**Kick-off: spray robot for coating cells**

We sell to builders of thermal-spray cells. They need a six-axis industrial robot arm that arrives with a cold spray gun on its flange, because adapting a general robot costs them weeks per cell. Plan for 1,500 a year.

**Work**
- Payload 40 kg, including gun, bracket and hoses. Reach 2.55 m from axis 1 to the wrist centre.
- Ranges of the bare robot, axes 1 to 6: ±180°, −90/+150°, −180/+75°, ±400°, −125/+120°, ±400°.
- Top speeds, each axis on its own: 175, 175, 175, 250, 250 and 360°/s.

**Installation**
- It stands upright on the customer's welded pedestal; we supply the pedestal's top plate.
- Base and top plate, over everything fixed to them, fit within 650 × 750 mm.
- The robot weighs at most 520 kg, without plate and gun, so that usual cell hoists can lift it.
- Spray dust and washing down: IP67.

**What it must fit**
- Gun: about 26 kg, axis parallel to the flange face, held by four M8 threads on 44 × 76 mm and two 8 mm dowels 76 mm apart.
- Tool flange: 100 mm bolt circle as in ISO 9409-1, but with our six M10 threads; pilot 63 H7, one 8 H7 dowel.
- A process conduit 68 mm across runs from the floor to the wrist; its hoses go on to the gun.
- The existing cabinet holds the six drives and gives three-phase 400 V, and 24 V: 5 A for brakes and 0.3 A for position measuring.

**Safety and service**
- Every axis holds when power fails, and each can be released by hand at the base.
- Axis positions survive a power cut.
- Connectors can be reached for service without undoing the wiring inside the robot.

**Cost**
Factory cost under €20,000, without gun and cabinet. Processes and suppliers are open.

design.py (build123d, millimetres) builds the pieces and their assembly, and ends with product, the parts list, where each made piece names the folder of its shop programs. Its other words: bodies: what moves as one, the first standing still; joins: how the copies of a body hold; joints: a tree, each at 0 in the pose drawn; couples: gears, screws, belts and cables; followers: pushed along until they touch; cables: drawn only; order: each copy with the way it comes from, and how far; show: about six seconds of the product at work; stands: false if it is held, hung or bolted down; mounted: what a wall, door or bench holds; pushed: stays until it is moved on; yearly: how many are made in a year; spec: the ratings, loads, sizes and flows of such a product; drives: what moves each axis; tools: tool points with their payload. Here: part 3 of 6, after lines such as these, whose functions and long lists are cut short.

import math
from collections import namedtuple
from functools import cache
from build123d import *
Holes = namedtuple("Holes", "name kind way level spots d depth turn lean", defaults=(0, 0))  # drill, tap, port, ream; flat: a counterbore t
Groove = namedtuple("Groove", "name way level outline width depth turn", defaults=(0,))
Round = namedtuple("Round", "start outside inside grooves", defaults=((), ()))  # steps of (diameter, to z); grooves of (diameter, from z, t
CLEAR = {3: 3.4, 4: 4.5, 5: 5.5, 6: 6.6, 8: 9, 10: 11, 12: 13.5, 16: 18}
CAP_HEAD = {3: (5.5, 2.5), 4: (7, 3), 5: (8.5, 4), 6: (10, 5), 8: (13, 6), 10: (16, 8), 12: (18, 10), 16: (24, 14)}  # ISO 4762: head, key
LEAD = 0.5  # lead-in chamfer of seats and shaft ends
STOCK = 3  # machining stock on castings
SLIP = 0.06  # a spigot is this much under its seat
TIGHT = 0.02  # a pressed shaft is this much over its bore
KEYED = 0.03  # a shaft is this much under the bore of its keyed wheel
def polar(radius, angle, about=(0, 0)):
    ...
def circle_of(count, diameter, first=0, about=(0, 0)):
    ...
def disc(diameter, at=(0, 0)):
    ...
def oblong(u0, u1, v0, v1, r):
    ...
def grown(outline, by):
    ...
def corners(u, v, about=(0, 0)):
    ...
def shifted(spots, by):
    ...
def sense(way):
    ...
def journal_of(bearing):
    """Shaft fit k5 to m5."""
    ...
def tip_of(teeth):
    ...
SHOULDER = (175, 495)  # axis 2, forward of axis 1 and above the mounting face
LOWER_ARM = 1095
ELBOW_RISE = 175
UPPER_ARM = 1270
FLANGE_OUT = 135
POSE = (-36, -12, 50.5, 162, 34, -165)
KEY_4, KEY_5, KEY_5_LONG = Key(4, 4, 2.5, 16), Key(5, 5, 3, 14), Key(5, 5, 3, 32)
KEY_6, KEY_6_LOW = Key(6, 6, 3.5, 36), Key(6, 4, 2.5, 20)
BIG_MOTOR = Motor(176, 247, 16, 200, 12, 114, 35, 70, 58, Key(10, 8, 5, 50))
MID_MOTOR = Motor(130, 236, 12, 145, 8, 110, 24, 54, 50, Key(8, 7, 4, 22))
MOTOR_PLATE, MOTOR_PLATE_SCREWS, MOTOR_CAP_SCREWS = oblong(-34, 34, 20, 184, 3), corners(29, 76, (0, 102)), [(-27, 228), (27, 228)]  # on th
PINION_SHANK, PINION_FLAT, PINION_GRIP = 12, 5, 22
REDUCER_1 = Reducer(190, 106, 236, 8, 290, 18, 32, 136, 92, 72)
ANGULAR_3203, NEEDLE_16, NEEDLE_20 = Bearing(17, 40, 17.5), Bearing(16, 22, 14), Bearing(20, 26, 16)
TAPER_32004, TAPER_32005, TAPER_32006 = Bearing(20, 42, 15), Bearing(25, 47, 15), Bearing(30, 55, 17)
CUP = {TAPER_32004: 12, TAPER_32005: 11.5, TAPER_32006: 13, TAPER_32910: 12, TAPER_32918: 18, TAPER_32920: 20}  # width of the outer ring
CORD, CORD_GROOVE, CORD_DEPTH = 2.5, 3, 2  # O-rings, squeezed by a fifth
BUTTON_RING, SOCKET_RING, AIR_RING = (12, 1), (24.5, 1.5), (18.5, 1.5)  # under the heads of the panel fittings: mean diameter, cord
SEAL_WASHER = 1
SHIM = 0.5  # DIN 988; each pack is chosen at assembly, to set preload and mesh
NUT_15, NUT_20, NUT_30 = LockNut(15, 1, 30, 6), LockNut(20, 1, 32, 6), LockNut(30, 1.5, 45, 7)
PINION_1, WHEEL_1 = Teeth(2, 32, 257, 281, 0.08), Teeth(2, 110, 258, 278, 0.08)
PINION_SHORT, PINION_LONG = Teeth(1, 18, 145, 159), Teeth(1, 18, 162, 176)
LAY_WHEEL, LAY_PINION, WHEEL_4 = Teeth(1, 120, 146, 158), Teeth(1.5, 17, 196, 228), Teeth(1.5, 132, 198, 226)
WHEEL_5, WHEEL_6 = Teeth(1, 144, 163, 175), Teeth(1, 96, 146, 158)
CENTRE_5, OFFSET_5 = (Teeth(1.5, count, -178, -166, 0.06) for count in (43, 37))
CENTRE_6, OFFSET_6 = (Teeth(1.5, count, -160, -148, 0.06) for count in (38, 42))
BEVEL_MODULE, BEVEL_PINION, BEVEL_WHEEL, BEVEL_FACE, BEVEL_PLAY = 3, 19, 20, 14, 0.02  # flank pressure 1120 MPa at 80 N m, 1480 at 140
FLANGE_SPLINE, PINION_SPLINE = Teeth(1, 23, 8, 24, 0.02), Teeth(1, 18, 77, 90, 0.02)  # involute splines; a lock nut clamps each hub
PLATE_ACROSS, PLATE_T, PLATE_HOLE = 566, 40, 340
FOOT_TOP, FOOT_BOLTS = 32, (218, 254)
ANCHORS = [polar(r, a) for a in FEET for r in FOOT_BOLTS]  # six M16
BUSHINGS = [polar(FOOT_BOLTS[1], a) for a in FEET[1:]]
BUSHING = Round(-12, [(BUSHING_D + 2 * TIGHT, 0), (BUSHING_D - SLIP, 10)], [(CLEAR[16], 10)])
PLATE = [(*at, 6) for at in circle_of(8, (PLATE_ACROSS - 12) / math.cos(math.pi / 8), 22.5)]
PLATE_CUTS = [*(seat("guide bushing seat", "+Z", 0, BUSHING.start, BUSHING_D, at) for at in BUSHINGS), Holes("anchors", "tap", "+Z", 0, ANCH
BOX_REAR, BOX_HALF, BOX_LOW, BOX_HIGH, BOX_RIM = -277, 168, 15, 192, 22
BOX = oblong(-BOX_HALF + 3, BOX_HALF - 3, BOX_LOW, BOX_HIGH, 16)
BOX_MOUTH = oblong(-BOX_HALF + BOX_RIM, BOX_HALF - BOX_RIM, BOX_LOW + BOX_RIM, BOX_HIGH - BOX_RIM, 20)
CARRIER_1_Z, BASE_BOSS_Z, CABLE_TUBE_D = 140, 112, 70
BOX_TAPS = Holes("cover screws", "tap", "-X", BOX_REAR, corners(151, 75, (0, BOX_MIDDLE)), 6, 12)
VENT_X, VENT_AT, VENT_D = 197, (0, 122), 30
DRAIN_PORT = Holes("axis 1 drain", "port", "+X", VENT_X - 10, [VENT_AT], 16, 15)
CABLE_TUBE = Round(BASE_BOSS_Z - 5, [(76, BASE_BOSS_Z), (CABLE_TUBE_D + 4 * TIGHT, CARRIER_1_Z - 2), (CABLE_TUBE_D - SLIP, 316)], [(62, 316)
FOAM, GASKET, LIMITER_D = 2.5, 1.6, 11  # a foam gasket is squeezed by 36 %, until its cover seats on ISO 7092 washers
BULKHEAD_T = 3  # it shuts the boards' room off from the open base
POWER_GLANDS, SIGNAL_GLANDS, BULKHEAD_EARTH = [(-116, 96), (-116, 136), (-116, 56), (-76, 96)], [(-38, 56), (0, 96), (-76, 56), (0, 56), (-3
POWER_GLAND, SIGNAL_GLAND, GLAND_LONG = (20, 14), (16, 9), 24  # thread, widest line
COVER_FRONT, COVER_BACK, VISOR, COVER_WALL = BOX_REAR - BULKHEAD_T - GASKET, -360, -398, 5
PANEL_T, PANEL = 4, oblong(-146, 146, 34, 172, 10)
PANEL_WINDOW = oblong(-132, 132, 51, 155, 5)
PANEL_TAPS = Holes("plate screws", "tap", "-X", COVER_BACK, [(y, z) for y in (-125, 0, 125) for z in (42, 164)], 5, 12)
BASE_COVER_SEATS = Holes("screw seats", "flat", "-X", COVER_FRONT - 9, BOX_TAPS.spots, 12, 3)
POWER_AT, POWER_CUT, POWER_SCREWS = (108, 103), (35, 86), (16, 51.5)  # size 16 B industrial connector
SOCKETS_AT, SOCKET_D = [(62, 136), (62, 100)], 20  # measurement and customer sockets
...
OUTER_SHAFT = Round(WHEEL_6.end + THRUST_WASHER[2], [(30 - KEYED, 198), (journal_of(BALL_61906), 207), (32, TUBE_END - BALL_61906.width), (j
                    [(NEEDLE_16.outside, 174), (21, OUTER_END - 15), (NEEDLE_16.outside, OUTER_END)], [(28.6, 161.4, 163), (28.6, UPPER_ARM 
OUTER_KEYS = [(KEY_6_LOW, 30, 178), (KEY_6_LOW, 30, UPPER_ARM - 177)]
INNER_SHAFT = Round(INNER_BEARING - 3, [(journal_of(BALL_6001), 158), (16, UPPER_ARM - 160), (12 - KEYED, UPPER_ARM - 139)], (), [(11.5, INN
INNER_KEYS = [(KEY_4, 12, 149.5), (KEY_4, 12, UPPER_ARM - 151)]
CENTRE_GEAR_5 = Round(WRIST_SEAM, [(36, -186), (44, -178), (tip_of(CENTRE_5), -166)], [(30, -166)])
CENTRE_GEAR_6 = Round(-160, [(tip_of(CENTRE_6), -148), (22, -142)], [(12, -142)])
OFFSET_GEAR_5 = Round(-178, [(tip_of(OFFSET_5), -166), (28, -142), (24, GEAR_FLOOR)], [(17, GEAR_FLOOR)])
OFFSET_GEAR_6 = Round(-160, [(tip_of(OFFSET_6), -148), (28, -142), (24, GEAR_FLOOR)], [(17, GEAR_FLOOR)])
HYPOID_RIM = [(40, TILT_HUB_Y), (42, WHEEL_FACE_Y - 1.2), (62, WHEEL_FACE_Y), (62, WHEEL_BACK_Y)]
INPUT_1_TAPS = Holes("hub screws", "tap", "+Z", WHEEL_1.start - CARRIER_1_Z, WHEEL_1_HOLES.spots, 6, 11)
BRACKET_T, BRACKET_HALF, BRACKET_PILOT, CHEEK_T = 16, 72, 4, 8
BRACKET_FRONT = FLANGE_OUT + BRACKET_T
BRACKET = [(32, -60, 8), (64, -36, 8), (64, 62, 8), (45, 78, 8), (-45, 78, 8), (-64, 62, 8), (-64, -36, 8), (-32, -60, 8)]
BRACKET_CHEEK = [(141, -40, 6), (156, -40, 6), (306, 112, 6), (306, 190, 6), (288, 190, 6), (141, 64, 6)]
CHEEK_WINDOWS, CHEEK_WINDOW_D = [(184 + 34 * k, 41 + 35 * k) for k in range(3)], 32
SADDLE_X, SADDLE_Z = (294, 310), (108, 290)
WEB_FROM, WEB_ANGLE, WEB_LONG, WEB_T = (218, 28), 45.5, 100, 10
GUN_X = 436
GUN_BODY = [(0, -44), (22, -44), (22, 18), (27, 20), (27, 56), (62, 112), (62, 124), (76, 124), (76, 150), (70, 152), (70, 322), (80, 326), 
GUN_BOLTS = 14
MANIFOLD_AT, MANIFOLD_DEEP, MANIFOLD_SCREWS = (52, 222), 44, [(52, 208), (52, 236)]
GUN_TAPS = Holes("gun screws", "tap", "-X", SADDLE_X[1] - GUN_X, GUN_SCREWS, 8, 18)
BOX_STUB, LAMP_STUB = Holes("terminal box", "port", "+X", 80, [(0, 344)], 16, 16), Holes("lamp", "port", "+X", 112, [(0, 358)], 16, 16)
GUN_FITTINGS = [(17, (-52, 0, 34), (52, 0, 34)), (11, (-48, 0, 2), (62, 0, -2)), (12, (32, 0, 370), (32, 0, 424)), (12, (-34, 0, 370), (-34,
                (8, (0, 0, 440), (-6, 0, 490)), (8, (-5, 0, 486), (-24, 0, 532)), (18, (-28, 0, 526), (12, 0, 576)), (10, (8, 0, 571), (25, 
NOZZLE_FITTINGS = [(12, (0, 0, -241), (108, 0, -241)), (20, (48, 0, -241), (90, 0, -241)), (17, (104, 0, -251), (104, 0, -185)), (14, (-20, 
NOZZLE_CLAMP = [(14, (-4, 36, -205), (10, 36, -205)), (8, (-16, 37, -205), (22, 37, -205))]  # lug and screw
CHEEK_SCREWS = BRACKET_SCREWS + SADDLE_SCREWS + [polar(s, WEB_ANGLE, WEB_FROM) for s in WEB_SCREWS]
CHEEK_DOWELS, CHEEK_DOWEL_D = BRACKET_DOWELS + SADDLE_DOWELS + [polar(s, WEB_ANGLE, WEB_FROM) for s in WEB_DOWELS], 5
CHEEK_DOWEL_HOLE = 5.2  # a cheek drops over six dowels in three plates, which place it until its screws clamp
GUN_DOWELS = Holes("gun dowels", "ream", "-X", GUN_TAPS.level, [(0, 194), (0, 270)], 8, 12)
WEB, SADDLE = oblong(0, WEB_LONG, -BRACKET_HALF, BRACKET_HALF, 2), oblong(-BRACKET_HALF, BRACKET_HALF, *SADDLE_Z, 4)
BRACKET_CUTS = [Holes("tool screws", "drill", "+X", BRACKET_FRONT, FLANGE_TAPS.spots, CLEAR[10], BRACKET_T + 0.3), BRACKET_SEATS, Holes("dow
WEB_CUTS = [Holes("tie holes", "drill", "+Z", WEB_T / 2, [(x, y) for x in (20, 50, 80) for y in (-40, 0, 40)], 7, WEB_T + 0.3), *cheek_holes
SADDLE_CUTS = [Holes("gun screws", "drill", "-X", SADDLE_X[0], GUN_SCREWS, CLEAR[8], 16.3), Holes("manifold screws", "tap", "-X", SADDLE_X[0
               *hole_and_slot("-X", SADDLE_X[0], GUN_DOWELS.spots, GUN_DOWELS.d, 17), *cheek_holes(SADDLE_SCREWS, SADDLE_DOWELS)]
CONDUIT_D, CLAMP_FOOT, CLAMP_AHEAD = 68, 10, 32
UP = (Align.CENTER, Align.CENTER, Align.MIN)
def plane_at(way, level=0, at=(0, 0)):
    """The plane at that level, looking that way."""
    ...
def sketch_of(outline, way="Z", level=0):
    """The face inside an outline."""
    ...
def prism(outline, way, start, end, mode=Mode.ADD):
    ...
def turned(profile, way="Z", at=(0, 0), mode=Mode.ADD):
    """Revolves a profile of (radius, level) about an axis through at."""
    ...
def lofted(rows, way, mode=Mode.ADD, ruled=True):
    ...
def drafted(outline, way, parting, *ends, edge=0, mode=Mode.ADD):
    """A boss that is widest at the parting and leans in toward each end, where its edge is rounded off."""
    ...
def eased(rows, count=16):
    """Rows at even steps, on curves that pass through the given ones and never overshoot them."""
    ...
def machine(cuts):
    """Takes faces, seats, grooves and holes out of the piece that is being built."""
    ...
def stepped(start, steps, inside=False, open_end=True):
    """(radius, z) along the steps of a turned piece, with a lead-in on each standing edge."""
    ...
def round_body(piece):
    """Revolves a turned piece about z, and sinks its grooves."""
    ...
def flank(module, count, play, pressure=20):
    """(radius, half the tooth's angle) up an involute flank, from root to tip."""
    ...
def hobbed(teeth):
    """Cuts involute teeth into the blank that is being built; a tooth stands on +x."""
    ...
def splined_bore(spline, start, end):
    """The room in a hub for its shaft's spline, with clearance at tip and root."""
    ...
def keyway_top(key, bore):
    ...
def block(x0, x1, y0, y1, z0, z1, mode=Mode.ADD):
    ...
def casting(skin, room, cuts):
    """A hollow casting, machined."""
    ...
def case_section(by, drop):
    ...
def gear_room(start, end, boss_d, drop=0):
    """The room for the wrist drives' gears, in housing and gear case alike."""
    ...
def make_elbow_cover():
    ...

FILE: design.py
@cache
def gear_case_skin():
    with BuildPart() as skin:
        lofted([(x, case_section(by, drop)) for x, by, drop in CASE_ROWS], "X")
        lofted(CASE_CONE, "X")
        for at in CASE_TAPS.spots:
            recess = [(*at, 11), (*polar(30, math.degrees(math.atan2(at[1] - 195, at[0] - 45)), at), 20)]
            lofted([(CASE_SEAT_X + 2, recess), (260, grown(recess, 2))], "X", Mode.SUBTRACT)
        turned(CASE_NOSE, "X", AXIS_4)
        lofted([(232, oblong(-13, 13, 63, 100, 4)), (NOSE_END - 4, oblong(-10, 10, 80, 98, 4))], "X")  # rib with the synchronisation mark
        lofted([(246, disc(20, NOSE_LUG)), (NOSE_END - 4, disc(15, NOSE_LUG))], "X")
        drafted(CASE_BOSS, "X", 248, 259, edge=2)
    return skin.part


@cache
def gear_case_room():
    with BuildPart() as room:
        add(gear_room(ELBOW_FRONT - 10, CASE_INSIDE + 4, 36, 18))
        lofted(CONE_ROOM, "X")
        prism(disc(152, AXIS_4), "X", CASE_INSIDE - STOCK, 285, Mode.SUBTRACT)
        prism(disc(58, LAYSHAFT_AT), "X", LAYSHAFT_BOSS - STOCK, 285, Mode.SUBTRACT)
        turned(NOSE_ROOM, "X", AXIS_4)
    return room.part


def make_gear_case():
    return casting(gear_case_skin(), gear_case_room(), GEAR_CASE_CUTS)


# ================================================================ arm tube and wrist fork
def wrist_section(wide, high, r):
    """A rounded oblong, a little crowned on all four sides."""
    y, z = (wide - r) * 0.92, (high - r) * 0.9
    return [(wide - r, 0, r), (y, z, r), (0, high - r, r), (-y, z, r), (r - wide, 0, r), (-y, -z, r), (0, r - high, r), (y, -z, r)]


@cache
def tube_skin():
    shoulder = TUBE_JOURNAL.outside[-1][1] - STOCK
    with BuildPart() as skin:
        with BuildSketch(Plane.XZ):
            with BuildLine():
                journal, x = [(TUBE_JOURNAL.start - STOCK, 0)], TUBE_JOURNAL.start
                for d, to in TUBE_JOURNAL.outside:
                    journal += [(x - STOCK, d / 2 + STOCK), (to - STOCK - 1, d / 2 + STOCK)]
                    x = to
                Polyline(*journal, (shoulder + 0.5, TUBE_COLLAR), TUBE_RADII[0])
                Spline(*TUBE_RADII[:4], tangents=((1, -0.04), (1, -0.02)))
                Polyline(*TUBE_RADII[3:], (TUBE_RADII[-1][0], 0), journal[0])
            make_face()
        revolve(axis=Axis.X)
        (x0, y0), (x1, y1) = TUBE_FLATS
        for s in (1, -1):
            extrude(Face(Wire.make_polygon([(x, s * y, -40) for x, y in ((x0 - 22, y0 + 8), (x0, y0), (x1, y1), (x1 + 10, y0 + 8))])), 80, dir=(0, 0, 1), mode=Mode.SUBTRACT)
        lofted([(row[0], wrist_section(*row[1:])) for row in eased(TUBE_FLARE, 14)], "X", ruled=False)
        drafted(oblong(340, 360, 80, 94, 3), "Y", 0, -10, 10)  # synchronisation lug
    return skin.part


@cache
def tube_room():
    with BuildPart() as room:
        turned(TUBE_ROOM, "X")
    return room.part


def make_arm_tube():
    start, end = TUBE_JOURNAL.start, TUBE_JOURNAL.outside[-1][1]
    with BuildPart() as tube:
        add(casting(tube_skin(), tube_room(), TUBE_CUTS))
        turned([(0, start - 9), (0, start), *stepped(start, TUBE_JOURNAL.outside, open_end=False), (100, end), (100, start - 9)], "X", mode=Mode.SUBTRACT)
    return tube.part


@cache
def fork_skin():
    with BuildPart() as skin:
        lofted([(row[0], wrist_section(*row[1:])) for row in eased(FORK_ROWS, 14)], "X", ruled=False)
        for s in (1, -1):
            turned(CHEEKS[s], "Y")
            scoop = disc(2 * SCOOP_R, (0, s * (SCOOP_FLOOR + SCOOP_R)))
            lofted([(FORK_SEAT_X + 1, grown(scoop, -30)), (FORK_SEAT_X + 3, scoop), (-50, scoop), (-10, grown(scoop, -30))], "X", Mode.SUBTRACT)
        drafted(FORK_MARK, "Z", 0, -8, 8)
    return skin.part


@cache
def fork_room():
    with BuildPart() as room:
        prism(oblong(SLOT_REAR, 110, -SLOT_HALF, SLOT_HALF, 8), "Z", -104, 104)
        turned([(0, -112), (62, -112), (62, -49), (57, -49), (57, 0), (47, 0), (47, CARTRIDGE_Y + STOCK), (62, CARTRIDGE_Y + STOCK), (62, 112), (0, 112)], "Y")
        prism(grown(GEAR_POCKET, -STOCK), "X", WRIST_SEAM - 10, GEAR_FLOOR - STOCK)
        prism(disc(42, (0, -9)), "X", WRIST_SEAM, SLOT_REAR - 12)
        for at in (PINION_5_AT, PINION_6_AT):
            turned([(0, WRIST_SEAM), (17, WRIST_SEAM), (17, -124), (12.5, -124), (12.5, -96), (0, -96)], "X", at)
        for outline in FORK_HOLLOWS:
            prism(outline, "Y", -CHAMBER_Y - 4, -71)
            prism(outline, "Y", CARTRIDGE_Y + 4, 71)
        prism(CROSS_WAY, "Y", PINION_5_AT[0], PINION_6_AT[0] + 4)
    return room.part


def make_wrist_fork():
    return casting(fork_skin(), fork_room(), FORK_CUTS)


# ================================================================ turned pieces and gears
def turned_piece(blank, cuts=(), teeth=None, key=None):
    with BuildPart() as piece:
        round_body(blank)
        if teeth:
            hobbed(teeth)
        if key:
            block(0, keyway_top(key, blank.inside[0][0]), -key.width / 2, key.width / 2, blank.start - 1, blank.outside[-1][1] + 1, Mode.SUBTRACT)
        machine(cuts)
    return piece.part


def make_guide_bushing():
    return turned_piece(BUSHING)


def make_cable_tube():
    return turned_piece(CABLE_TUBE)


def make_stop_pin():
    return turned_piece(STOP_PIN, STOP_PIN_CUTS)


def make_axis_1_pinion():
    return turned_piece(PINION_1_BLANK, (), PINION_1, MID_MOTOR.key)


def make_axis_1_wheel():
    return turned_piece(WHEEL_1_BLANK, [WHEEL_1_HOLES], WHEEL_1)


def make_short_pinion():
    return turned_piece(PINION_SHORT_BLANK, PINION_CUTS, PINION_SHORT)


def make_long_pinion():
    return turned_piece(PINION_LONG_BLANK, PINION_CUTS, PINION_LONG)


def make_layshaft():
    return turned_piece(LAYSHAFT, [keyway(*LAYSHAFT_KEY)], LAY_PINION)


def make_lay_wheel():
    return turned_piece(LAY_WHEEL_BLANK, (), LAY_WHEEL, KEY_6)


def make_axis_4_wheel():
    return turned_piece(WHEEL_4_BLANK, WHEEL_4_CUTS, WHEEL_4)


def make_axis_5_wheel():
    return turned_piece(WHEEL_5_BLANK, (), WHEEL_5, KEY_6_LOW)


def make_axis_6_wheel():
    return turned_piece(WHEEL_6_BLANK, (), WHEEL_6, KEY_4)


def make_outer_shaft():
    return turned_piece(OUTER_SHAFT, [keyway(*key) for key in OUTER_KEYS])


def make_inner_shaft():
    return turned_piece(INNER_SHAFT, [keyway(*key) for key in INNER_KEYS])


def make_outer_centre_gear():
    return turned_piece(CENTRE_GEAR_5, (), CENTRE_5, KEY_6_LOW)


def make_inner_centre_gear():
    return turned_piece(CENTRE_GEAR_6, (), CENTRE_6, KEY_4)


def make_long_offset_gear():
    return turned_piece(OFFSET_GEAR_5, (), OFFSET_5, KEY_5)


def make_short_offset_gear():
    return turned_piece(OFFSET_GEAR_6, (), OFFSET_6, KEY_5)


def make_side_cover():
    return turned_piece(SIDE_COVER, SIDE_COVER_CUTS)


def make_tilt_housing():
    return turned_piece(TILT, TILT_CUTS)


def make_support_trunnion():
    return turned_piece(SUPPORT, SUPPORT_CUTS)


def make_bearing_nose():
    return turned_piece(NOSE, NOSE_CUTS)


def make_tool_flange():
    return turned_piece(FLANGE_SHAFT, FLANGE_CUTS, FLANGE_SPLINE)


# ================================================================ plates, sheet, gaskets and boards
def plate(outline, way, start, end, openings=(), cuts=()):
    with BuildPart() as piece:
        prism(outline, way, start, end)
        for opening in openings:
            prism(opening, way, start, end, Mode.SUBTRACT)
        machine(cuts)
    return piece.part


STANDOFFS = shifted(board_holes(BRAKE_BOARD), BRAKE_BOARD_AT) + shifted(board_holes(MEASURING_BOARD), MEASURING_BOARD_AT)
PANEL_OPENINGS = [
    oblong(POWER_AT[0] - POWER_CUT[0] / 2, POWER_AT[0] + POWER_CUT[0] / 2, POWER_AT[1] - POWER_CUT[1] / 2, POWER_AT[1] + POWER_CUT[1] / 2, 2),
    *(disc(SOCKET_D + 0.4, at) for at in SOCKETS_AT),
    disc(AIR_D + 0.4, AIR_AT),
    *(disc(CLEAR[5], at) for at in (*PANEL_TAPS.spots, EARTH_AT)),
    *(disc(CLEAR[4], at) for at in shifted(BATTERY_SCREWS, BATTERY_AT)),
    *(disc(BUTTON_D + 0.4, at) for at in BUTTONS_AT),
]
PANEL_CUTS = [Holes("connector screws", "tap", "+Z", PANEL_T, corners(*POWER_SCREWS, POWER_AT), 4, PANEL_T + 2), Holes("standoffs", "ream", "+Z", PANEL_T, STANDOFFS, STANDOFF_D, PANEL_T + 1)]
BULKHEAD = grown(BOX, -0.5)

BULKHEAD_OPENINGS = [disc(d, at) for d, spots in ((POWER_GLAND[0] + 0.4, POWER_GLANDS), (SIGNAL_GLAND[0] + 0.4, SIGNAL_GLANDS), (CLEAR[6], BOX_TAPS.spots), (CLEAR[5], [BULKHEAD_EARTH])) for at in spots]
RETAINER, RETAINER_OPENINGS = grown(GEAR_POCKET, -1), [disc(28), *(disc(32, at) for at in (PINION_5_AT, PINION_6_AT)), *(disc(CLEAR[5], at) for at in RETAINER_TAPS.spots)]
CHEEK_OPENINGS, CHEEK_CUTS = [disc(CHEEK_WINDOW_D, at) for at in CHEEK_WINDOWS], [Holes("cheek screws", "drill", "+Z", CHEEK_T, CHEEK_SCREWS, CLEAR[5], CHEEK_T + 1), Holes("cheek dowels", "drill", "+Z", CHEEK_T, CHEEK_DOWELS, CHEEK_DOWEL_HOLE, CHEEK_T + 1)]


def make_pedestal_plate():
    return plate(PLATE, "Z", -PLATE_T, 0, [disc(PLATE_HOLE)], PLATE_CUTS)


def make_connector_plate():
    return plate(PANEL, "Z", 0, PANEL_T, PANEL_OPENINGS, PANEL_CUTS)


def make_bulkhead():
    return plate(BULKHEAD, "Z", 0, BULKHEAD_T, BULKHEAD_OPENINGS)


def make_base_gasket():
    return plate(BULKHEAD, "Z", 0, FOAM, [BOX_MOUTH, *(disc(LIMITER_D, at) for at in BOX_TAPS.spots)])


def make_plate_gasket():
    return plate(grown(PANEL, 1), "Z", 0, FOAM, [grown(PANEL_WINDOW, -1.5), *(disc(LIMITER_D, at) for at in PANEL_TAPS.spots)])


def make_cover_gasket():
    rim = make_elbow_cover().faces().filter_by(Axis.Y).sort_by(Axis.Y)[0]
    with BuildPart() as gasket:
        extrude(Plane.XZ.offset(-SEAM_OUT - GASKET).to_local_coords(rim), FOAM, dir=(0, 0, 1))
        for u, z, away in SEAM_FLUTES:
            prism([(u, z, LIMITER_D / 2), (*polar(24, away, (u, z)), LIMITER_D / 2)], "Z", 0, FOAM, Mode.SUBTRACT)
    return gasket.part


def make_bearing_retainer():
    return plate(RETAINER, "Z", 0, RETAINER_T, RETAINER_OPENINGS)


def make_harness_bracket():
    top, r = HANGER_TAPS.level, HANGER_T
    with BuildPart() as bracket:
        prism(oblong(0, HANGER_X, -100, top, r + HANGER_T), "Y", *HANGER_WIDE)
        prism(oblong(0, HANGER_X - HANGER_T, -100, top - HANGER_T, r), "Y", *HANGER_WIDE, Mode.SUBTRACT)
        block(HANGER_FROM, HANGER_X + 1, -200, 0, HANGER_LOW, top + 1, Mode.INTERSECT)
        for at in HANGER_TAPS.spots:
            prism(disc(CLEAR[6], at), "Z", top - HANGER_T, top, Mode.SUBTRACT)
        for at in shifted(CLAMP_SCREWS, HANGER_CLAMP_AT):
            prism(disc(CLEAR[5], at), "X", HANGER_X - HANGER_T, HANGER_X, Mode.SUBTRACT)
    return bracket.part


def bare_board(size):
    with BuildPart() as board:
        Box(*size, BOARD_T, align=UP)
        with Locations(*board_holes(size)):
            Hole(BOARD_HOLE / 2)
    return board.part


def make_brake_board():
    return bare_board(BRAKE_BOARD)


def make_measuring_board():
    return bare_board(MEASURING_BOARD)


def make_bracket_plate():
    with BuildPart() as piece:
        prism(BRACKET, "X", FLANGE_OUT, BRACKET_FRONT)
        prism(disc(FLANGE_PILOT - SLIP), "X", FLANGE_OUT - BRACKET_PILOT, FLANGE_OUT)
        machine(BRACKET_CUTS)
    return piece.part


def make_bracket_cheek():
    return plate(BRACKET_CHEEK, "Z", 0, CHEEK_T, CHEEK_OPENINGS, CHEEK_CUTS)


def make_bracket_web():
    return plate(WEB, "Z", -WEB_T / 2, WEB_T / 2, (), WEB_CUTS)


def make_gun_saddle():
    return plate(SADDLE, "X", *SADDLE_X, (), SADDLE_CUTS)


# ================================================================ standard parts
def hexagon(across, start, end, mode=Mode.ADD, sides=6, first=0):
    spots = circle_of(sides, across / math.cos(math.pi / sides), first)
    return extrude(Face(Wire.make_polygon([(*at, start) for at in spots])), end - start, dir=(0, 0, 1), mode=mode)


def rod(d, start, end, mode=Mode.ADD):
    way = Vector(end) - Vector(start)
    return extrude(Face(Wire.make_circle(d / 2, Plane(start, z_dir=way))), way.length, dir=way.normalized(), mode=mode)


def revolved(profile):
    with BuildPart() as piece:
        turned(profile)
    return piece.part


def make_ring(bore, outside, thick):
    return revolved([(bore / 2, 0), (outside / 2, 0), (outside / 2, thick), (bore / 2, thick)])


def make_shim(size):
    return make_ring(size[0] + 0.2, size[1] - 0.2, SHIM)


@cache
def make_cap_screw(d, length):
    head, key = CAP_HEAD[d]
    with BuildPart() as screw:
        turned([(0, -length), (0.45 * d, -length), (d / 2, 0.05 * d - length), (d / 2, 0), (head / 2, 0), (head / 2, 0.9 * d), (head / 2 - 0.1 * d, d), (0, d)])
        hexagon(key, 0.45 * d, d, Mode.SUBTRACT)
    return screw.part


def make_nut(d, across, thick):
    with BuildPart() as nut:
        hexagon(across, 0, thick)
        Hole(d / 2)
    return nut.part


def make_lock_nut(size):
    r, R = size.d / 2, size.outside / 2
    with BuildPart() as nut:
        turned([(r, 0), (R, 0), (R, size.width - 2), (R - 2.5, size.width), (r, size.width)])
        with PolarLocations(R, 4):
            Box(4, 4, 20, mode=Mode.SUBTRACT)
    return nut.part


def make_dowel(d, length):
    return turned_piece(Round(0, [(d, length)]))


def make_key(key):
    reach = (key.length - key.width) / 2
    return plate([(0, -reach, key.width / 2), (0, reach, key.width / 2)], "X", 0, key.height)


def make_circlip(groove, thick):
    with BuildPart() as clip:
        prism(disc(groove * 1.22 + 0.8), "Z", 0, thick)
        prism(oblong(groove * 0.4, groove * 0.6 + 2, -3, 3, 1), "Z", 0, thick)
        Hole(groove / 2)
        block(0, groove, -0.5, 0.5, 0, thick, Mode.SUBTRACT)
    return clip.part


def make_oil_plug(d, collar, length):
    with BuildPart() as plug:
        turned([(0, -length), (d / 2 - 0.8, -length), (d / 2, 0.8 - length), (d / 2, 0), (collar / 2, 0), (collar / 2, 3), (0, 3)])
        hexagon(d / 2, -3, 3, Mode.SUBTRACT)
    return plug.part


def make_sealing_cap(d):
    return revolved([(0, 0), (d / 2 - 2, 0), (d / 2 - 2, -8), (d / 2 - 0.6, -8), (d / 2, -7), (d / 2, 0), (d / 2 + 3, 0), (d / 2 + 3, 1.5), (d / 2 - 2, 3), (0, 3.5)])


def ring_groove(mean, cord):
    return Groove("O-ring groove", "-Z", 0, disc(mean), cord * CORD_GROOVE / CORD, cord * CORD_DEPTH / CORD)


def make_o_ring(outline, cord=CORD):
    """Its cord lies on the groove's floor, and the face at z = 0 squeezes it."""
    path = sketch_of(outline, "Z", cord * CORD_DEPTH / CORD - cord / 2).outer_wire()
    with BuildPart() as ring:
        sweep(Face(Wire.make_circle(cord / 2, Plane(path @ 0, (0, 0, 1), path % 0))), path)
    return ring.part


def make_lip_seal(size):
    r, R, w = size.bore / 2, size.outside / 2, size.width
    return revolved([(r + 1, 0), (R, 0), (R, w - 0.6), (R - 0.6, w), (R - 2, w), (R - 2, 2), (r + 3, 2), (r + 3, w - 1), (r + 0.8, w - 1), (r, w - 2), (r, w - 3), (r + 1, 2)])


def make_inner_ring(size):
    r, R, w = size.bore / 2, size.outside / 2, size.width
    if size in CUP:  # the cone with its rollers
        return revolved([(r, 0), (r + 0.3 * (R - r), 0), (r + 0.3 * (R - r), 1), (race(size, 1) - 0.02, 1), (race(size, CUP[size]) - 0.02, CUP[size]), (r + 0.5 * (R - r), w - 2), (r + 0.5 * (R - r), w), (r + 0.6, w), (r, w - 0.6)])
    middle, ball = (r + R) / 2, 0.28 * (R - r)  # the ring with its balls
    return revolved([(r + 0.4, 0), (middle - ball / 2, 0), (middle - ball / 2, 0.25 * w), (middle + ball, 0.35 * w), (middle + ball, 0.65 * w), (middle - ball / 2, 0.75 * w), (middle - ball / 2, w), (r + 0.4, w), (r, w - 0.4), (r, 0.4)])


def race(size, z):
    return size.bore / 2 + (size.outside - size.bore) / 2 * (0.56 + 0.28 * z / CUP[size])


def make_outer_ring(size):
    r, R, w, play = size.bore / 2, size.outside / 2, size.width, 0.02
    if size in CUP:  # the cup; its back lies on z = 0
        return revolved([(race(size, 0), 0), (R - 0.6, 0), (R, 0.6), (R, CUP[size]), (race(size, CUP[size]), CUP[size])])
    middle, ball = (r + R) / 2 + play, 0.28 * (R - r)
    return revolved([(R - 0.4, 0), (middle - ball / 2, 0), (middle - ball / 2, 0.25 * w - play), (middle + ball, 0.35 * w - play), (middle + ball, 0.65 * w + play), (middle - ball / 2, 0.75 * w + play), (middle - ball / 2, w), (R - 0.4, w), (R, w - 0.4), (R, 0.4)])


def make_needle_bearing(size):
    return make_ring(size.bore + 0.06, size.outside + 2 * TIGHT, size.width)  # a drawn cup is oversize until it is pressed in


# ================================================================ servo motors: the flange face lies on z = 0, the shaft points down
def motor_sockets(motor):
    """Where the power and resolver leads plug in, and the way that they leave."""
    if motor.key:
        return [(Vector(-motor.side / 2 - 16, y, motor.length - motor.cap / 2), Vector(-1, 0, 0)) for y in (-13, 13)]
    return [(Vector(x, 0, motor.length + 14), Vector(0, 0, 1)) for x in (-13, 13)]


def make_motor_housing(motor):
    half, end = motor.side / 2, motor.length - motor.cap
    with BuildPart() as housing:
        prism(oblong(-half, half, -half, half, 0.12 * motor.side), "Z", 0, motor.flange)
        hexagon(motor.side - 5, motor.flange, end, sides=8, first=22.5)
        turned([(0, -4), (motor.spigot / 2 - 0.8, -4), ((motor.spigot - SLIP) / 2, -3.2), ((motor.spigot - SLIP) / 2, 0), (0, 0)])
        if motor is BIG_MOTOR:
            prism(MOTOR_PLATE, "X", half - 2.5, half - 0.5)
            for at in MOTOR_PLATE_SCREWS:
                prism(disc(6, at), "X", half - 0.5, half + 1)
        with PolarLocations(half - 2.5, 4):
            with Locations(*((0, s * 0.145 * motor.side, (motor.flange + end) / 2 - 5) for s in (1, -1))):
                Box(4, 0.08 * motor.side, end - motor.flange - 40, mode=Mode.SUBTRACT)
        with PolarLocations(motor.circle / 2, 4, 45):
            Hole(CLEAR[motor.screw] / 2)
        prism(disc(0.8 * motor.side), "Z", motor.flange + 4, end, Mode.SUBTRACT)
        Hole(motor.shaft / 2 + 3 + SLIP / 2)
        machine([Groove("O-ring groove", "-Z", 0, disc(motor.spigot + 4), CORD_GROOVE, CORD_DEPTH)])
    return housing.part


def make_motor_stator(motor):
    r, R, start, end = 0.23 * motor.side + 0.5, 0.4 * motor.side, motor.flange + 8, 0.56 * motor.length
    return revolved([(r + 2, start), (R - 3, start), (R - 3, start + 12), (R, start + 12), (R, end - 12), (R - 3, end - 12), (R - 3, end), (r + 2, end), (r + 2, end - 12), (r, end - 12), (r, start + 12), (r + 2, start + 12)])


def make_motor_brake(motor):
    """Magnet body and pressure plate, with the rotor's disc between them."""
    r, R, start, end = (motor.shaft + SLIP) / 2, 0.4 * motor.side, 0.6 * motor.length, motor.length - motor.cap
    return revolved([(r + 5, start), (R, start), (R, end), (r, end), (r, start + 9.2), (R - 5, start + 9.2), (R - 5, start + 4.8), (r + 5, start + 4.8)])


def make_motor_resolver(motor):
    start = motor.length - motor.cap
    return revolved([(motor.shaft / 2 + 0.4, start), (26, start), (26, start + 18), (motor.shaft / 2 + 0.4, start + 18)])


def make_motor_cap(motor):
    start = motor.length - motor.cap
    with BuildPart() as cap:
        hexagon(motor.side - 3, start, motor.length, sides=8, first=22.5)
        fillet(cap.edges().filter_by(Axis.Z), 0.06 * motor.side)
        fillet(cap.edges().group_by(Axis.Z)[-1], 3)
        prism(disc(0.76 * motor.side), "Z", start, motor.length - 5, Mode.SUBTRACT)
        with Locations((0, 0, motor.length)):
            with PolarLocations(0.44 * motor.side, 5):
                Cylinder(0.022 * motor.side, 2, align=UP)  # screw heads
        if motor is BIG_MOTOR:
            for at in MOTOR_CAP_SCREWS:
                prism(disc(8, at), "X", motor.side / 2 - 2, motor.side / 2 + 1)
        for at, way in motor_sockets(motor):
            rod(20, at - way * 18, at)
    return cap.part


def shaft_tap(motor):
    return Holes("centre hole DIN 332 D", "tap", "-Z", -motor.reach, [(0, 0)], motor.screw, 2.4 * motor.screw)


def make_motor_rotor(motor):
    r, core, brake = motor.shaft / 2, 0.23 * motor.side, 0.6 * motor.length + 5
    shoulder = motor.key.length + 1 - motor.reach if motor.key else -4
    with BuildPart() as rotor:
        round_body(Round(-motor.reach, [(2 * r, shoulder), (2 * r + 6, motor.flange + 20), (2 * core, 0.56 * motor.length - 12), (2 * r, brake), (0.8 * motor.side - 12, brake + 4), (2 * r, motor.length - motor.cap + 18)]))
        if motor.key:
            block(0, keyway_top(motor.key, motor.shaft) - 0.3, -motor.key.width / 2, motor.key.width / 2, 0.5 - motor.reach, shoulder - 0.5)
            machine([shaft_tap(motor)])
        else:
            with BuildSketch(Plane.XY.offset(-motor.reach)):
                Circle(PINION_SHANK / 2)
                with Locations((PINION_FLAT + 0.03, 0)):
                    Rectangle(4, PINION_SHANK, align=(Align.MIN, Align.CENTER), mode=Mode.SUBTRACT)
            extrude(amount=PINION_GRIP + 1, mode=Mode.SUBTRACT)
            turned([(0, -motor.reach), (PINION_SHANK / 2 + LEAD, -motor.reach), (PINION_SHANK / 2, LEAD - motor.reach), (PINION_SHANK / 2, PINION_GRIP - motor.reach - 7), (0, PINION_GRIP - motor.reach - 7)], mode=Mode.SUBTRACT)
    return rotor.part


# ================================================================ cycloidal reducers: the output face lies on z = 0; lobes and teeth are left plain
CRANKS, POSTS = (90, 210, 330), (30, 150, 270)


def make_reducer_case(size, holes):
    r = size.carrier / 2 + SLIP / 2
    with BuildPart() as case:
        end = size.length + 1 if size.sun > size.bore > 0 else size.length - 2
        round_body(Round(size.case_from, [(size.case - SLIP, size.flange_from), (size.flange, size.flange_to), (size.case - SLIP, end)], [(2 * r, size.length - 2), *([(size.sun + SLIP, end)] * (end > size.length))]))
        with Locations((0, 0, 0.32 * size.length)):
            with PolarLocations(r + 0.5, 40):
                Cylinder(0.025 * size.carrier, 0.29 * size.length, align=UP)  # ring pins
        machine([holes, Groove("O-ring groove", "+Z", size.flange_to, disc(size.case + 6), CORD_GROOVE, CORD_DEPTH)])
    return case.part


def make_reducer_carrier(size, *holes):
    with BuildPart() as carrier:
        round_body(Round(0, [(size.carrier - SLIP, 0.3 * size.length)]))
        prism(disc(size.carrier), "Z", 0.63 * size.length, 0.82 * size.length)
        for post, crank in zip(POSTS, CRANKS):
            prism(disc(0.17 * size.carrier, polar(size.crank / 2, post)), "Z", 0.29 * size.length, 0.64 * size.length)
            prism(disc(0.12 * size.carrier, polar(size.crank / 2, crank)), "Z", 0.63 * size.length, 0.82 * size.length, Mode.SUBTRACT)
        if size.bore:
            Hole(size.bore / 2)
        machine(holes)
    return carrier.part


def make_reducer_disc(size):
    with BuildPart() as plate:
        Cylinder(0.475 * size.carrier - 0.2, 0.14 * size.length, align=UP)
        Hole(max(size.bore, size.sun) / 2 - 1 if size.sun > size.bore else size.bore / 2)
        with Locations(*(polar(size.crank / 2, a) for a in POSTS)):
            Hole(0.085 * size.carrier + 2)
        with Locations(*(polar(size.crank / 2, a) for a in CRANKS)):
            Hole(0.08 * size.carrier)
    return plate.part


def make_reducer_crank(size):
    steps = [(0.16 * size.carrier, 0.63), (0.12 * size.carrier, 0.85), (size.crank - size.sun - 0.6, 0.96)]
    return turned_piece(Round(0.3 * size.length, [(d, share * size.length) for d, share in steps]))


def make_reducer_1_input():
    top = WHEEL_1.start - CARRIER_1_Z
    return turned_piece(Round(89, [(REDUCER_1.sun, top - 10), (120, top), (WHEEL_1_BLANK.inside[0][0] - SLIP, top + 18)], [(74, top + 18)]), [INPUT_1_TAPS])


def make_reducer_input(size, motor, sun_end, screw_seat):
    """The sun gear on its keyed sleeve, which a centre screw draws against the shoulder of the motor's shaft."""
    shoulder = motor.key.length + 1 - motor.reach
    with BuildPart() as gear:
        round_body(Round(sun_end, [(size.sun, -motor.reach - 5), (motor.shaft + 13, shoulder)]))
        prism(disc(CLEAR[motor.screw]), "Z", sun_end, shoulder, Mode.SUBTRACT)
        prism(disc(CAP_HEAD[motor.screw][0] + 1), "Z", sun_end - 1, screw_seat, Mode.SUBTRACT)
        prism(disc(motor.shaft), "Z", -motor.reach - 1, shoulder, Mode.SUBTRACT)
        block(0, keyway_top(motor.key, motor.shaft), -motor.key.width / 2, motor.key.width / 2, -motor.reach, shoulder, Mode.SUBTRACT)
    return gear.part


# ================================================================ wrist gear sets
def make_hypoid_pinion(gear, key):
    start = gear.start + 0.5
    with BuildPart() as pinion:
        round_body(Round(start, [(ANGULAR_3203.bore - KEYED, GEAR_FLOOR), (journal_of(ANGULAR_3203), GEAR_FLOOR + ANGULAR_3203.width + SHIM), (23, -110), (NEEDLE_20.bore, -62)]))
        turned([(0, -62), (9.9, -62), (8.5, -39), (0, -39)])  # the teeth's pitch cone
        machine([keyway(*key), Holes("end screw", "tap", "-Z", start, [(0, 0)], 6, 13)])
    return pinion.part


def make_hypoid_wheel_5():
    with BuildPart() as wheel:
        turned([(16, TILT_HUB_Y + LEAD), (16 + LEAD, TILT_HUB_Y), *HYPOID_RIM, (16, WHEEL_BACK_Y)])
        with Locations(*WHEEL_5_TAPS.spots):
            Hole(CLEAR[WHEEL_5_TAPS.d] / 2, WHEEL_BACK_Y)
    return wheel.part


def make_hypoid_wheel_6():
    start, r = BEVEL_BEARINGS[1] + SHIM, tip_of(PINION_SPLINE) / 2
    with BuildPart() as wheel:
        turned([(0, PINION_SPLINE.start + 1), (r, PINION_SPLINE.start + 1), (r, start + LEAD), (r + LEAD, start), (30, start), *HYPOID_RIM, (20, WHEEL_BACK_Y), (17, WHEEL_6_HUB), (0, WHEEL_6_HUB)])
        add(splined_bore(PINION_SPLINE, PINION_SPLINE.start, WHEEL_6_HUB), mode=Mode.SUBTRACT)
    return wheel.part


def bevel_teeth(count, mate):
    """Straight teeth round z, with the cone's apex at the origin. Gives the root's (radius, z) at toe and heel."""
    cone = math.atan2(count, mate)
    reach, virtual = BEVEL_MODULE * count / 2 / math.sin(cone), count / math.cos(cone)
    along, up, toe = Vector(math.sin(cone), 0, math.cos(cone)), Vector(math.cos(cone), 0, -math.sin(cone)), 1 - BEVEL_FACE / reach
    side = [polar(r, a) for r, a in flank(BEVEL_MODULE, virtual, BEVEL_PLAY, 25)]
    side = [(side[0][0] - 0.5, side[0][1]), *side[-3:]]
    ends = []
    for share in (0.999, toe + 0.001):
        a, b = ([(along * reach + up * (h - BEVEL_MODULE * virtual / 2) + Vector(0, s * t, 0)) * share for h, t in side] for s in (1, -1))
        ends.append(Face(Wire([Edge.make_three_point_arc(*a[1:]), Edge.make_three_point_arc(*b[1:]), *(Edge.make_line(p, q) for p, q in ((a[0], a[1]), (b[0], b[1]), (a[0], b[0]), (a[3], b[3])))])))
    with BuildPart(mode=Mode.PRIVATE) as tooth:
        loft(ends, ruled=True)
    root = along * reach - up * 1.25 * BEVEL_MODULE
    return [Rot(0, 0, 360 * k / count) * tooth.part for k in range(count)], (root.X * toe, root.Z * toe), (root.X, root.Z)


def make_bevel_pinion():
    teeth, toe, heel = bevel_teeth(BEVEL_PINION, BEVEL_WHEEL)
    back = BEVEL_BEARINGS[0] - SHIM
    with BuildPart() as pinion:
        round_body(Round(back - 1, [(journal_of(TAPER_32004), BEVEL_BEARINGS[1]), (tip_of(PINION_SPLINE) - 0.01, PINION_SPLINE.end), (NUT_15.d, WHEEL_6_HUB + NUT_15.width + 1)]))
        hobbed(PINION_SPLINE)
        turned([(0, toe[1]), toe, heel, (heel[0] - 3, back), (0, back)])
        add(teeth)
    return pinion.part


def make_bevel_wheel():
    teeth, toe, heel = bevel_teeth(BEVEL_WHEEL, BEVEL_PINION)
    start, end, r = FLANGE_SPLINE.start - 1, BEVEL_SEAT - SHIM, tip_of(FLANGE_SPLINE) / 2
    with BuildPart() as wheel:
        turned([(0, start), (17, start), (17, toe[1]), toe, heel, (24, heel[1] + 3), (19, heel[1] + 3), (19, end), (r + LEAD, end), (r, end - LEAD), (r, FLANGE_SPLINE.end), (0, FLANGE_SPLINE.end)])
        add(splined_bore(FLANGE_SPLINE, start, FLANGE_SPLINE.end), mode=Mode.SUBTRACT)
        add(teeth)
    return wheel.part


# ================================================================ electrical fittings, dampers and clamps
def make_power_socket():
    w, h = POWER_CUT[0] / 2 - 0.5, POWER_CUT[1] / 2 - 0.5
    with BuildPart() as socket:
        prism(oblong(-21.5, 21.5, -56.5, 56.5, 4), "Z", 0, 4)
        prism(oblong(-21, 21, -46, 46, 5), "Z", 4, 28)
        prism(oblong(-w, w, -h, h, 3), "Z", -16, 0)
        prism(oblong(-w, w, -h, h, 3), "Z", 14, 28, Mode.SUBTRACT)
        with Locations((0, 0, 14)):
            with GridLocations(0, 18, 1, 4):  # four modules
                with Locations(*((x, 3) for x in (-9, 0, 9))):
                    Cylinder(2, 10, align=UP)
                with Locations(*((x, -4) for x in (-12, -4, 4, 12))):
                    Cylinder(0.8, 10, align=UP)
        with Locations(*corners(*POWER_SCREWS)):
            Hole(CLEAR[4] / 2)
    return socket.part


def make_round_socket():
    with BuildPart() as socket:
        turned([(0, -14), (SOCKET_D / 2, -14), (SOCKET_D / 2, 0), (15, 0), (15, 3), (12.5, 3), (12.5, 20), (10, 20), (10, 8), (0, 8)])
        block(8.5, 11, -1.5, 1.5, 8, 19)  # key
        machine([ring_groove(*SOCKET_RING)])
    return socket.part


def make_air_union():
    with BuildPart() as union:
        prism(disc(AIR_D), "Z", -16, 18)
        hexagon(22, 0, 6)
        Hole(4)
        machine([ring_groove(*AIR_RING)])
    return union.part


def make_gland(thread_d, bore):
    with BuildPart() as gland:
        turned([(0, -10), (thread_d / 2, -10), (thread_d / 2, GLAND_LONG - 3), (thread_d / 2 - 2, GLAND_LONG), (0, GLAND_LONG)])
        for start, end in ((0, 4), (10, 18)):
            hexagon(thread_d + 4, start, end)
        Hole(bore / 2)
    return gland.part


def make_battery():
    with BuildPart() as pack:
        prism(oblong(-9, 9, -47, 47, 4), "Z", 0, 8)
        prism(oblong(-17.5, 17.5, 0, 37, 12), "Y", -33, 33)
        with Locations(*BATTERY_SCREWS):
            Hole(2)
    return pack.part


def make_brake_button():
    with BuildPart() as button:
        turned([(0, -PANEL_T - BOARD_GAP), (BUTTON_D / 2, -PANEL_T - BOARD_GAP), (BUTTON_D / 2, 0), (7.5, 0), (7.5, 1.5), (6.5, 2.5), (3.5, 2.5), (3.5, 4), (0, 4.5)])
        machine([ring_groove(*BUTTON_RING)])
    return button.part


def make_standoff():
    top, clinch = PANEL_T + BOARD_GAP, STANDOFF_D / 2 + 2 * TIGHT
    return revolved([(0, -1), (STANDOFF_HEAD / 2, -1), (STANDOFF_HEAD / 2, 0), (clinch, 0), (clinch, PANEL_T), (STANDOFF_D / 2, PANEL_T), (STANDOFF_D / 2, top), (1.5, top), (1.5, top - STANDOFF_THREAD), (0, top - STANDOFF_THREAD)])


def make_junction():
    with BuildPart() as box:
        prism(oblong(-55, 55, -32, 32, 6), "Z", 0, JUNCTION_T)
        prism(oblong(-39, 39, -19, 19, 11), "Z", -26, 0)
        for _, (d, _), at in JUNCTION_PLUGS:
            prism(disc(d, at), "Z", JUNCTION_T, SOCKET_END)
            prism(disc(d - 5, at), "Z", JUNCTION_T + 2, SOCKET_END, Mode.SUBTRACT)
            prism(disc(2.5, (at[0], at[1] + d / 2 - 2.5)), "Z", JUNCTION_T, SOCKET_END - 1)  # key
        with Locations(*corners(*JUNCTION_SCREWS)):
            Hole(CLEAR[5] / 2)
    return box.part


def make_line_plug(d, outside):
    r, R, mouth = d / 2, outside / 2, JUNCTION_T + 3
    return revolved([(0, SOCKET_END), (r, SOCKET_END), (r, mouth), (R, mouth), (R, SOCKET_END + 5), (r, SOCKET_END + 6), (r - 1, PLUG_END), (0, PLUG_END)])


def make_harness_clamp(holes):
    with BuildPart() as clamp:
        prism(oblong(-12, 12, -31, 31, 4), "Z", -CLAMP_HIGH, 0)
        for d, (across, up) in UPPER_LINES:
            for side in {up, -up}:  # it fits either way round; the air line lies in a rubber sleeve
                prism(disc(d, (across, side - CLAMP_EYE)), "X", -12, 12, Mode.SUBTRACT)
        machine([holes])
    return clamp.part


def make_block_damper():
    with BuildPart() as damper:
        drafted(oblong(-22, 22, -28, 28, 5), "Z", 0, DAMPER_HIGH, edge=3)
        Hole(CLEAR[6] / 2)
        prism(disc(12), "Z", DAMPER_SEAT, DAMPER_HIGH, Mode.SUBTRACT)
    return damper.part


def make_round_damper():
    r, core = CLEAR[ELBOW_DAMPER.d] / 2, (DAMPER_CORE - SLIP) / 2
    return revolved([(r, 0), (core - LEAD, 0), (core, LEAD), *((u, z + DAMPER_SPIGOT) for u, z in ((core, 0), (30, 0), (30, 32), (26, 36), (10, 36))), (10, DAMPER_GRIP), (r, DAMPER_GRIP)])


def make_conduit_clamp(span, eye):
    r, y = CONDUIT_D / 2 + 6, CLAMP_AHEAD
    with BuildPart() as clamp:
        prism(oblong(-span / 2 - 11, span / 2 + 11, -14, 14, 6), "Z", 0, CLAMP_FOOT)
        prism([(0, 12, 11), (y - 6, 24, 10), (0, 24, 11)], "X", -9, 9)
        prism([(0, 28, 12), (*eye, 22)], "Y", y - 22, y + 6)
        turned([(0, y - 20), (r, y - 20), (r, y - 14), (r - 1.5, y - 14), (r - 1.5, y + 14), (r, y + 14), (r, y + 20), (0, y + 20)], "Y", eye)
        prism(disc(CONDUIT_D + 2, eye), "Y", -20, y + 20, Mode.SUBTRACT)
        for s in (1, -1):
            prism(disc(CLEAR[8], (s * span / 2, 0)), "Z", 0, CLAMP_FOOT, Mode.SUBTRACT)
    return clamp.part


def make_hose_manifold():
    y, z = MANIFOLD_AT
    return plate(oblong(y - 19, y + 19, z - 26, z + 26, 6), "X", SADDLE_X[0] - MANIFOLD_DEEP, SADDLE_X[0], [disc(CLEAR[6], at) for at in MANIFOLD_SCREWS])


# ================================================================ cold spray gun, about its own axis
def make_gun_heater():
    back = SADDLE_X[1] - GUN_X
    with BuildPart() as gun:
        turned(GUN_BODY)
        for start, end, circle in ((108, 158, 142), (316, 388, 148)):
            with Locations((0, 0, start)):
                with PolarLocations(circle / 2, GUN_BOLTS, 180 / GUN_BOLTS):
                    Cylinder(8, end - start, align=UP)  # flange bolts with their cap nuts
        prism(oblong(-34, 34, 180, 284, 6), "X", back, -55)
        for d, start, end in GUN_FITTINGS:
            rod(d, start, end)
        machine([GUN_TAPS, GUN_DOWELS, BOX_STUB])
    return gun.part


def make_gun_union_nut():
    with BuildPart() as nut:
        turned([(22, -20), (30, -20), (37, -28), (38, -62), (30, -68), (20.1, -68), (20.1, -54), (22, -54)])
        with Locations((0, 0, -45)):
            with PolarLocations(39, 6):
                Box(8, 10, 50, mode=Mode.SUBTRACT)
    return nut.part


def make_gun_nozzle_holder():
    return revolved([(0, -44), (21.8, -44), (21.8, -54), (20, -54), (20, -156), (15, -156), (15, -176), (0, -176)])


def make_gun_nozzle():
    with BuildPart() as nozzle:
        turned([(0, -180), (15, -180), (15, -156), (32, -156), (34, -158), (34, -216), (32, -218), (12, -218), (12, -312), (20, -312), (20, -330), (4, -330), (2, -230), (0, -230)])
        for d, start, end in NOZZLE_FITTINGS + NOZZLE_CLAMP:
            rod(d, start, end)
    return nozzle.part


def make_gun_terminal_box():
    with BuildPart() as box:
        prism(oblong(80, 112, -22, 22, 5), "Z", 326, 420)
        rod(34, (112, 0, 400), (122, 0, 400))
        prism(disc(BOX_STUB.d, BOX_STUB.spots[0]), "X", BOX_STUB.level - 12, BOX_STUB.level)
        machine([LAMP_STUB])
        with Locations((0, 0, 316)):
            with PolarLocations(74, GUN_BOLTS, 180 / GUN_BOLTS):
                Cylinder(9, 73, align=UP, mode=Mode.SUBTRACT)
    return box.part


def make_gun_lamp():
    return revolved([(0, -12), (8, -12), (8, 0), (17, 0), (17, 10), (12, 17), (0, 19)])


# ================================================================ where the links stand
BASE = Pos(0, 0, PLATE_T) * Rot(0, 0, 180 - POSE[0])
FRAME = BASE * Rot(0, 0, POSE[0])
ARM = FRAME * Pos(SHOULDER[0], 0, SHOULDER[1]) * Rot(0, POSE[1], 0)
ELBOW = ARM * Pos(0, 0, LOWER_ARM) * Rot(0, POSE[2], 0)
TUBE = ELBOW * Pos(0, 0, ELBOW_RISE) * Rot(POSE[3], 0, 0)
FORK = TUBE * Pos(UPPER_ARM, 0, 0)
TILTED = FORK * Rot(0, POSE[4], 0)
HAND = TILTED * Rot(POSE[5], 0, 0)
PLACES = {}  # piece: [(body, place), ...]


def on(link, way, level=0, at=(0, 0), spin=0):
    return link * Location(plane_at(way, level, at)) * Rot(0, 0, spin)


def place(name, body, *places):
    PLACES.setdefault(name, []).extend((body, at) for at in places)

def place_in(name, body, link, holes, rise=0):
    """One copy at each hole, so far above its mouth."""
    place(name, body, *(on(link * Rot(0, holes.lean, holes.turn), holes.way, holes.level + rise * sense(holes.way), at) for at in holes.spots))


def place_bearing(name, housing, shaft, at):
    place(name + " outer ring", housing, at)
    place(name + " inner ring", shaft, at)


def place_key(name, body, shaft, key, d, middle):
    place(name, body, shaft * Pos(d / 2 - key.depth, 0, middle))


def place_motor(name, body, axis, at):
    for part in ("housing", "stator", "brake", "resolver", "cap", "O-ring"):
        place(f"{name} {part}", body, at)
    place(name + " rotor", f"rotor {axis}", at * Rot(0, 0, ROTOR_SPIN.get(axis, 0)))


def place_reducer(name, size, case_body, carrier_body, at):
    place(name + " case", case_body, at)
    place(name + " O-ring", case_body, on(at, "-Z", size.flange_to))
    place(name + " carrier", carrier_body, at)
    place(name + " disc", carrier_body, *(at * Pos(0, 0, share * size.length) for share in (0.32, 0.47)))
    place(name + " crank", carrier_body, *(at * Pos(polar(size.crank / 2, a)) for a in CRANKS))


def meshed(spin, teeth, mate, toward):
    """The turn at which a gear's mate, lying in that direction, has a gap for each tooth."""
    return toward + 180 + 180 / mate.count - (spin - toward) * teeth.count / mate.count


LAY_SPIN = meshed(POSE[3], WHEEL_4, LAY_PINION, LAYSHAFT_ANGLE)
PINION_SPINS = [meshed(LAY_SPIN, LAY_WHEEL, PINION_SHORT, MOTOR_4_ANGLE), meshed(POSE[3], WHEEL_5, PINION_LONG, MOTOR_5_ANGLE), meshed(POSE[3], WHEEL_6, PINION_SHORT, MOTOR_6_ANGLE)]
ROTOR_SPIN = {1: meshed(0, WHEEL_1, PINION_1, 180) + 90, **{4 + k: -spin for k, spin in enumerate(PINION_SPINS)}}
MOTORS = [on(FRAME, "+Z", MOTOR_1_Z, MOTOR_1_AT, -90), on(FRAME, "+Y", MOTOR_2_Y, SHOULDER), on(ELBOW, "+Y", MOTOR_3_Y), *(on(ELBOW, "-X", MOTOR_WALL, at) for at in WRIST_MOTORS_AT)]
PANEL_IN, BULKHEAD_X = COVER_BACK - GASKET, BOX_REAR - BULKHEAD_T
PANEL_OUT, BOARD_X = PANEL_IN - PANEL_T, PANEL_IN + BOARD_GAP
ALONG_TUBE, ALONG_FORK, ALONG_HAND, TILT_FRAME = on(TUBE, "+X"), on(FORK, "+X"), on(HAND, "+X"), on(TILTED, "-Y")
LAY_FRAME = on(ELBOW, "+X", 0, LAYSHAFT_AT, LAY_SPIN)

# base
for piece in ("Pedestal plate", "Base", "Cable tube", "Base cover"):
    place(piece, "base", BASE)
place("Guide bushing", "base", *(BASE * Pos(at) for at in BUSHINGS))
place("Anchor washer", "base", *(on(BASE, "+Z", FOOT_TOP, at) for at in ANCHORS))
place("Anchor screw", "base", *(on(BASE, "+Z", FOOT_TOP + 3, at) for at in ANCHORS))
place("Vent cap", "base", on(BASE, "+X", VENT_X, VENT_AT))
place_in("Drain plug", "base", BASE, DRAIN_PORT)
place("Bulkhead", "base", on(BASE, "+X", BULKHEAD_X))
for piece, spots in (("Power gland", POWER_GLANDS), ("Signal gland", SIGNAL_GLANDS)):
    place(piece, "base", *(on(BASE, "+X", BOX_REAR, at) for at in spots))
    place(piece + " nut", "base", *(on(BASE, "-X", BULKHEAD_X, at) for at in spots))
place("Base gasket", "base", on(BASE, "+X", BULKHEAD_X - FOAM))
place("Plate gasket", "base", on(BASE, "+X", PANEL_IN))
place_in("Gasket limiter", "base", BASE, BOX_TAPS, BULKHEAD_T)
place_in("Gasket limiter", "base", BASE, PANEL_TAPS)
place_in("Base cover screw", "base", BASE, BASE_COVER_SEATS)
place("Connector plate", "base", on(BASE, "+X", PANEL_OUT))
place_in("Connector plate screw", "base", BASE, PANEL_TAPS, GASKET + PANEL_T)
place("Power socket", "base", on(BASE, "-X", PANEL_OUT, POWER_AT))
place("Power socket screw", "base", *(on(BASE, "-X", PANEL_OUT - 4, at) for at in corners(*POWER_SCREWS, POWER_AT)))
place("Round socket", "base", *(on(BASE, "-X", PANEL_OUT, at) for at in SOCKETS_AT))
place("Socket nut", "base", *(on(BASE, "+X", PANEL_IN, at) for at in SOCKETS_AT))
place("Air union", "base", on(BASE, "-X", PANEL_OUT, AIR_AT))
place("Air union nut", "base", on(BASE, "+X", PANEL_IN, AIR_AT))
place("Earth screw", "base", on(BASE, "-X", PANEL_OUT - SEAL_WASHER, EARTH_AT), on(BASE, "+X", BOX_REAR, BULKHEAD_EARTH))
place("Earth nut", "base", on(BASE, "+X", PANEL_IN, EARTH_AT), on(BASE, "-X", BULKHEAD_X, BULKHEAD_EARTH))
place("Battery", "base", on(BASE, "+X", PANEL_IN, BATTERY_AT))
place("Battery screw", "base", *(on(BASE, "-X", PANEL_OUT - SEAL_WASHER, at) for at in shifted(BATTERY_SCREWS, BATTERY_AT)))
place("Standoff", "base", *(on(BASE, "+X", PANEL_OUT, at) for at in STANDOFFS))
place("Brake release board", "base", on(BASE, "+X", BOARD_X, BRAKE_BOARD_AT))
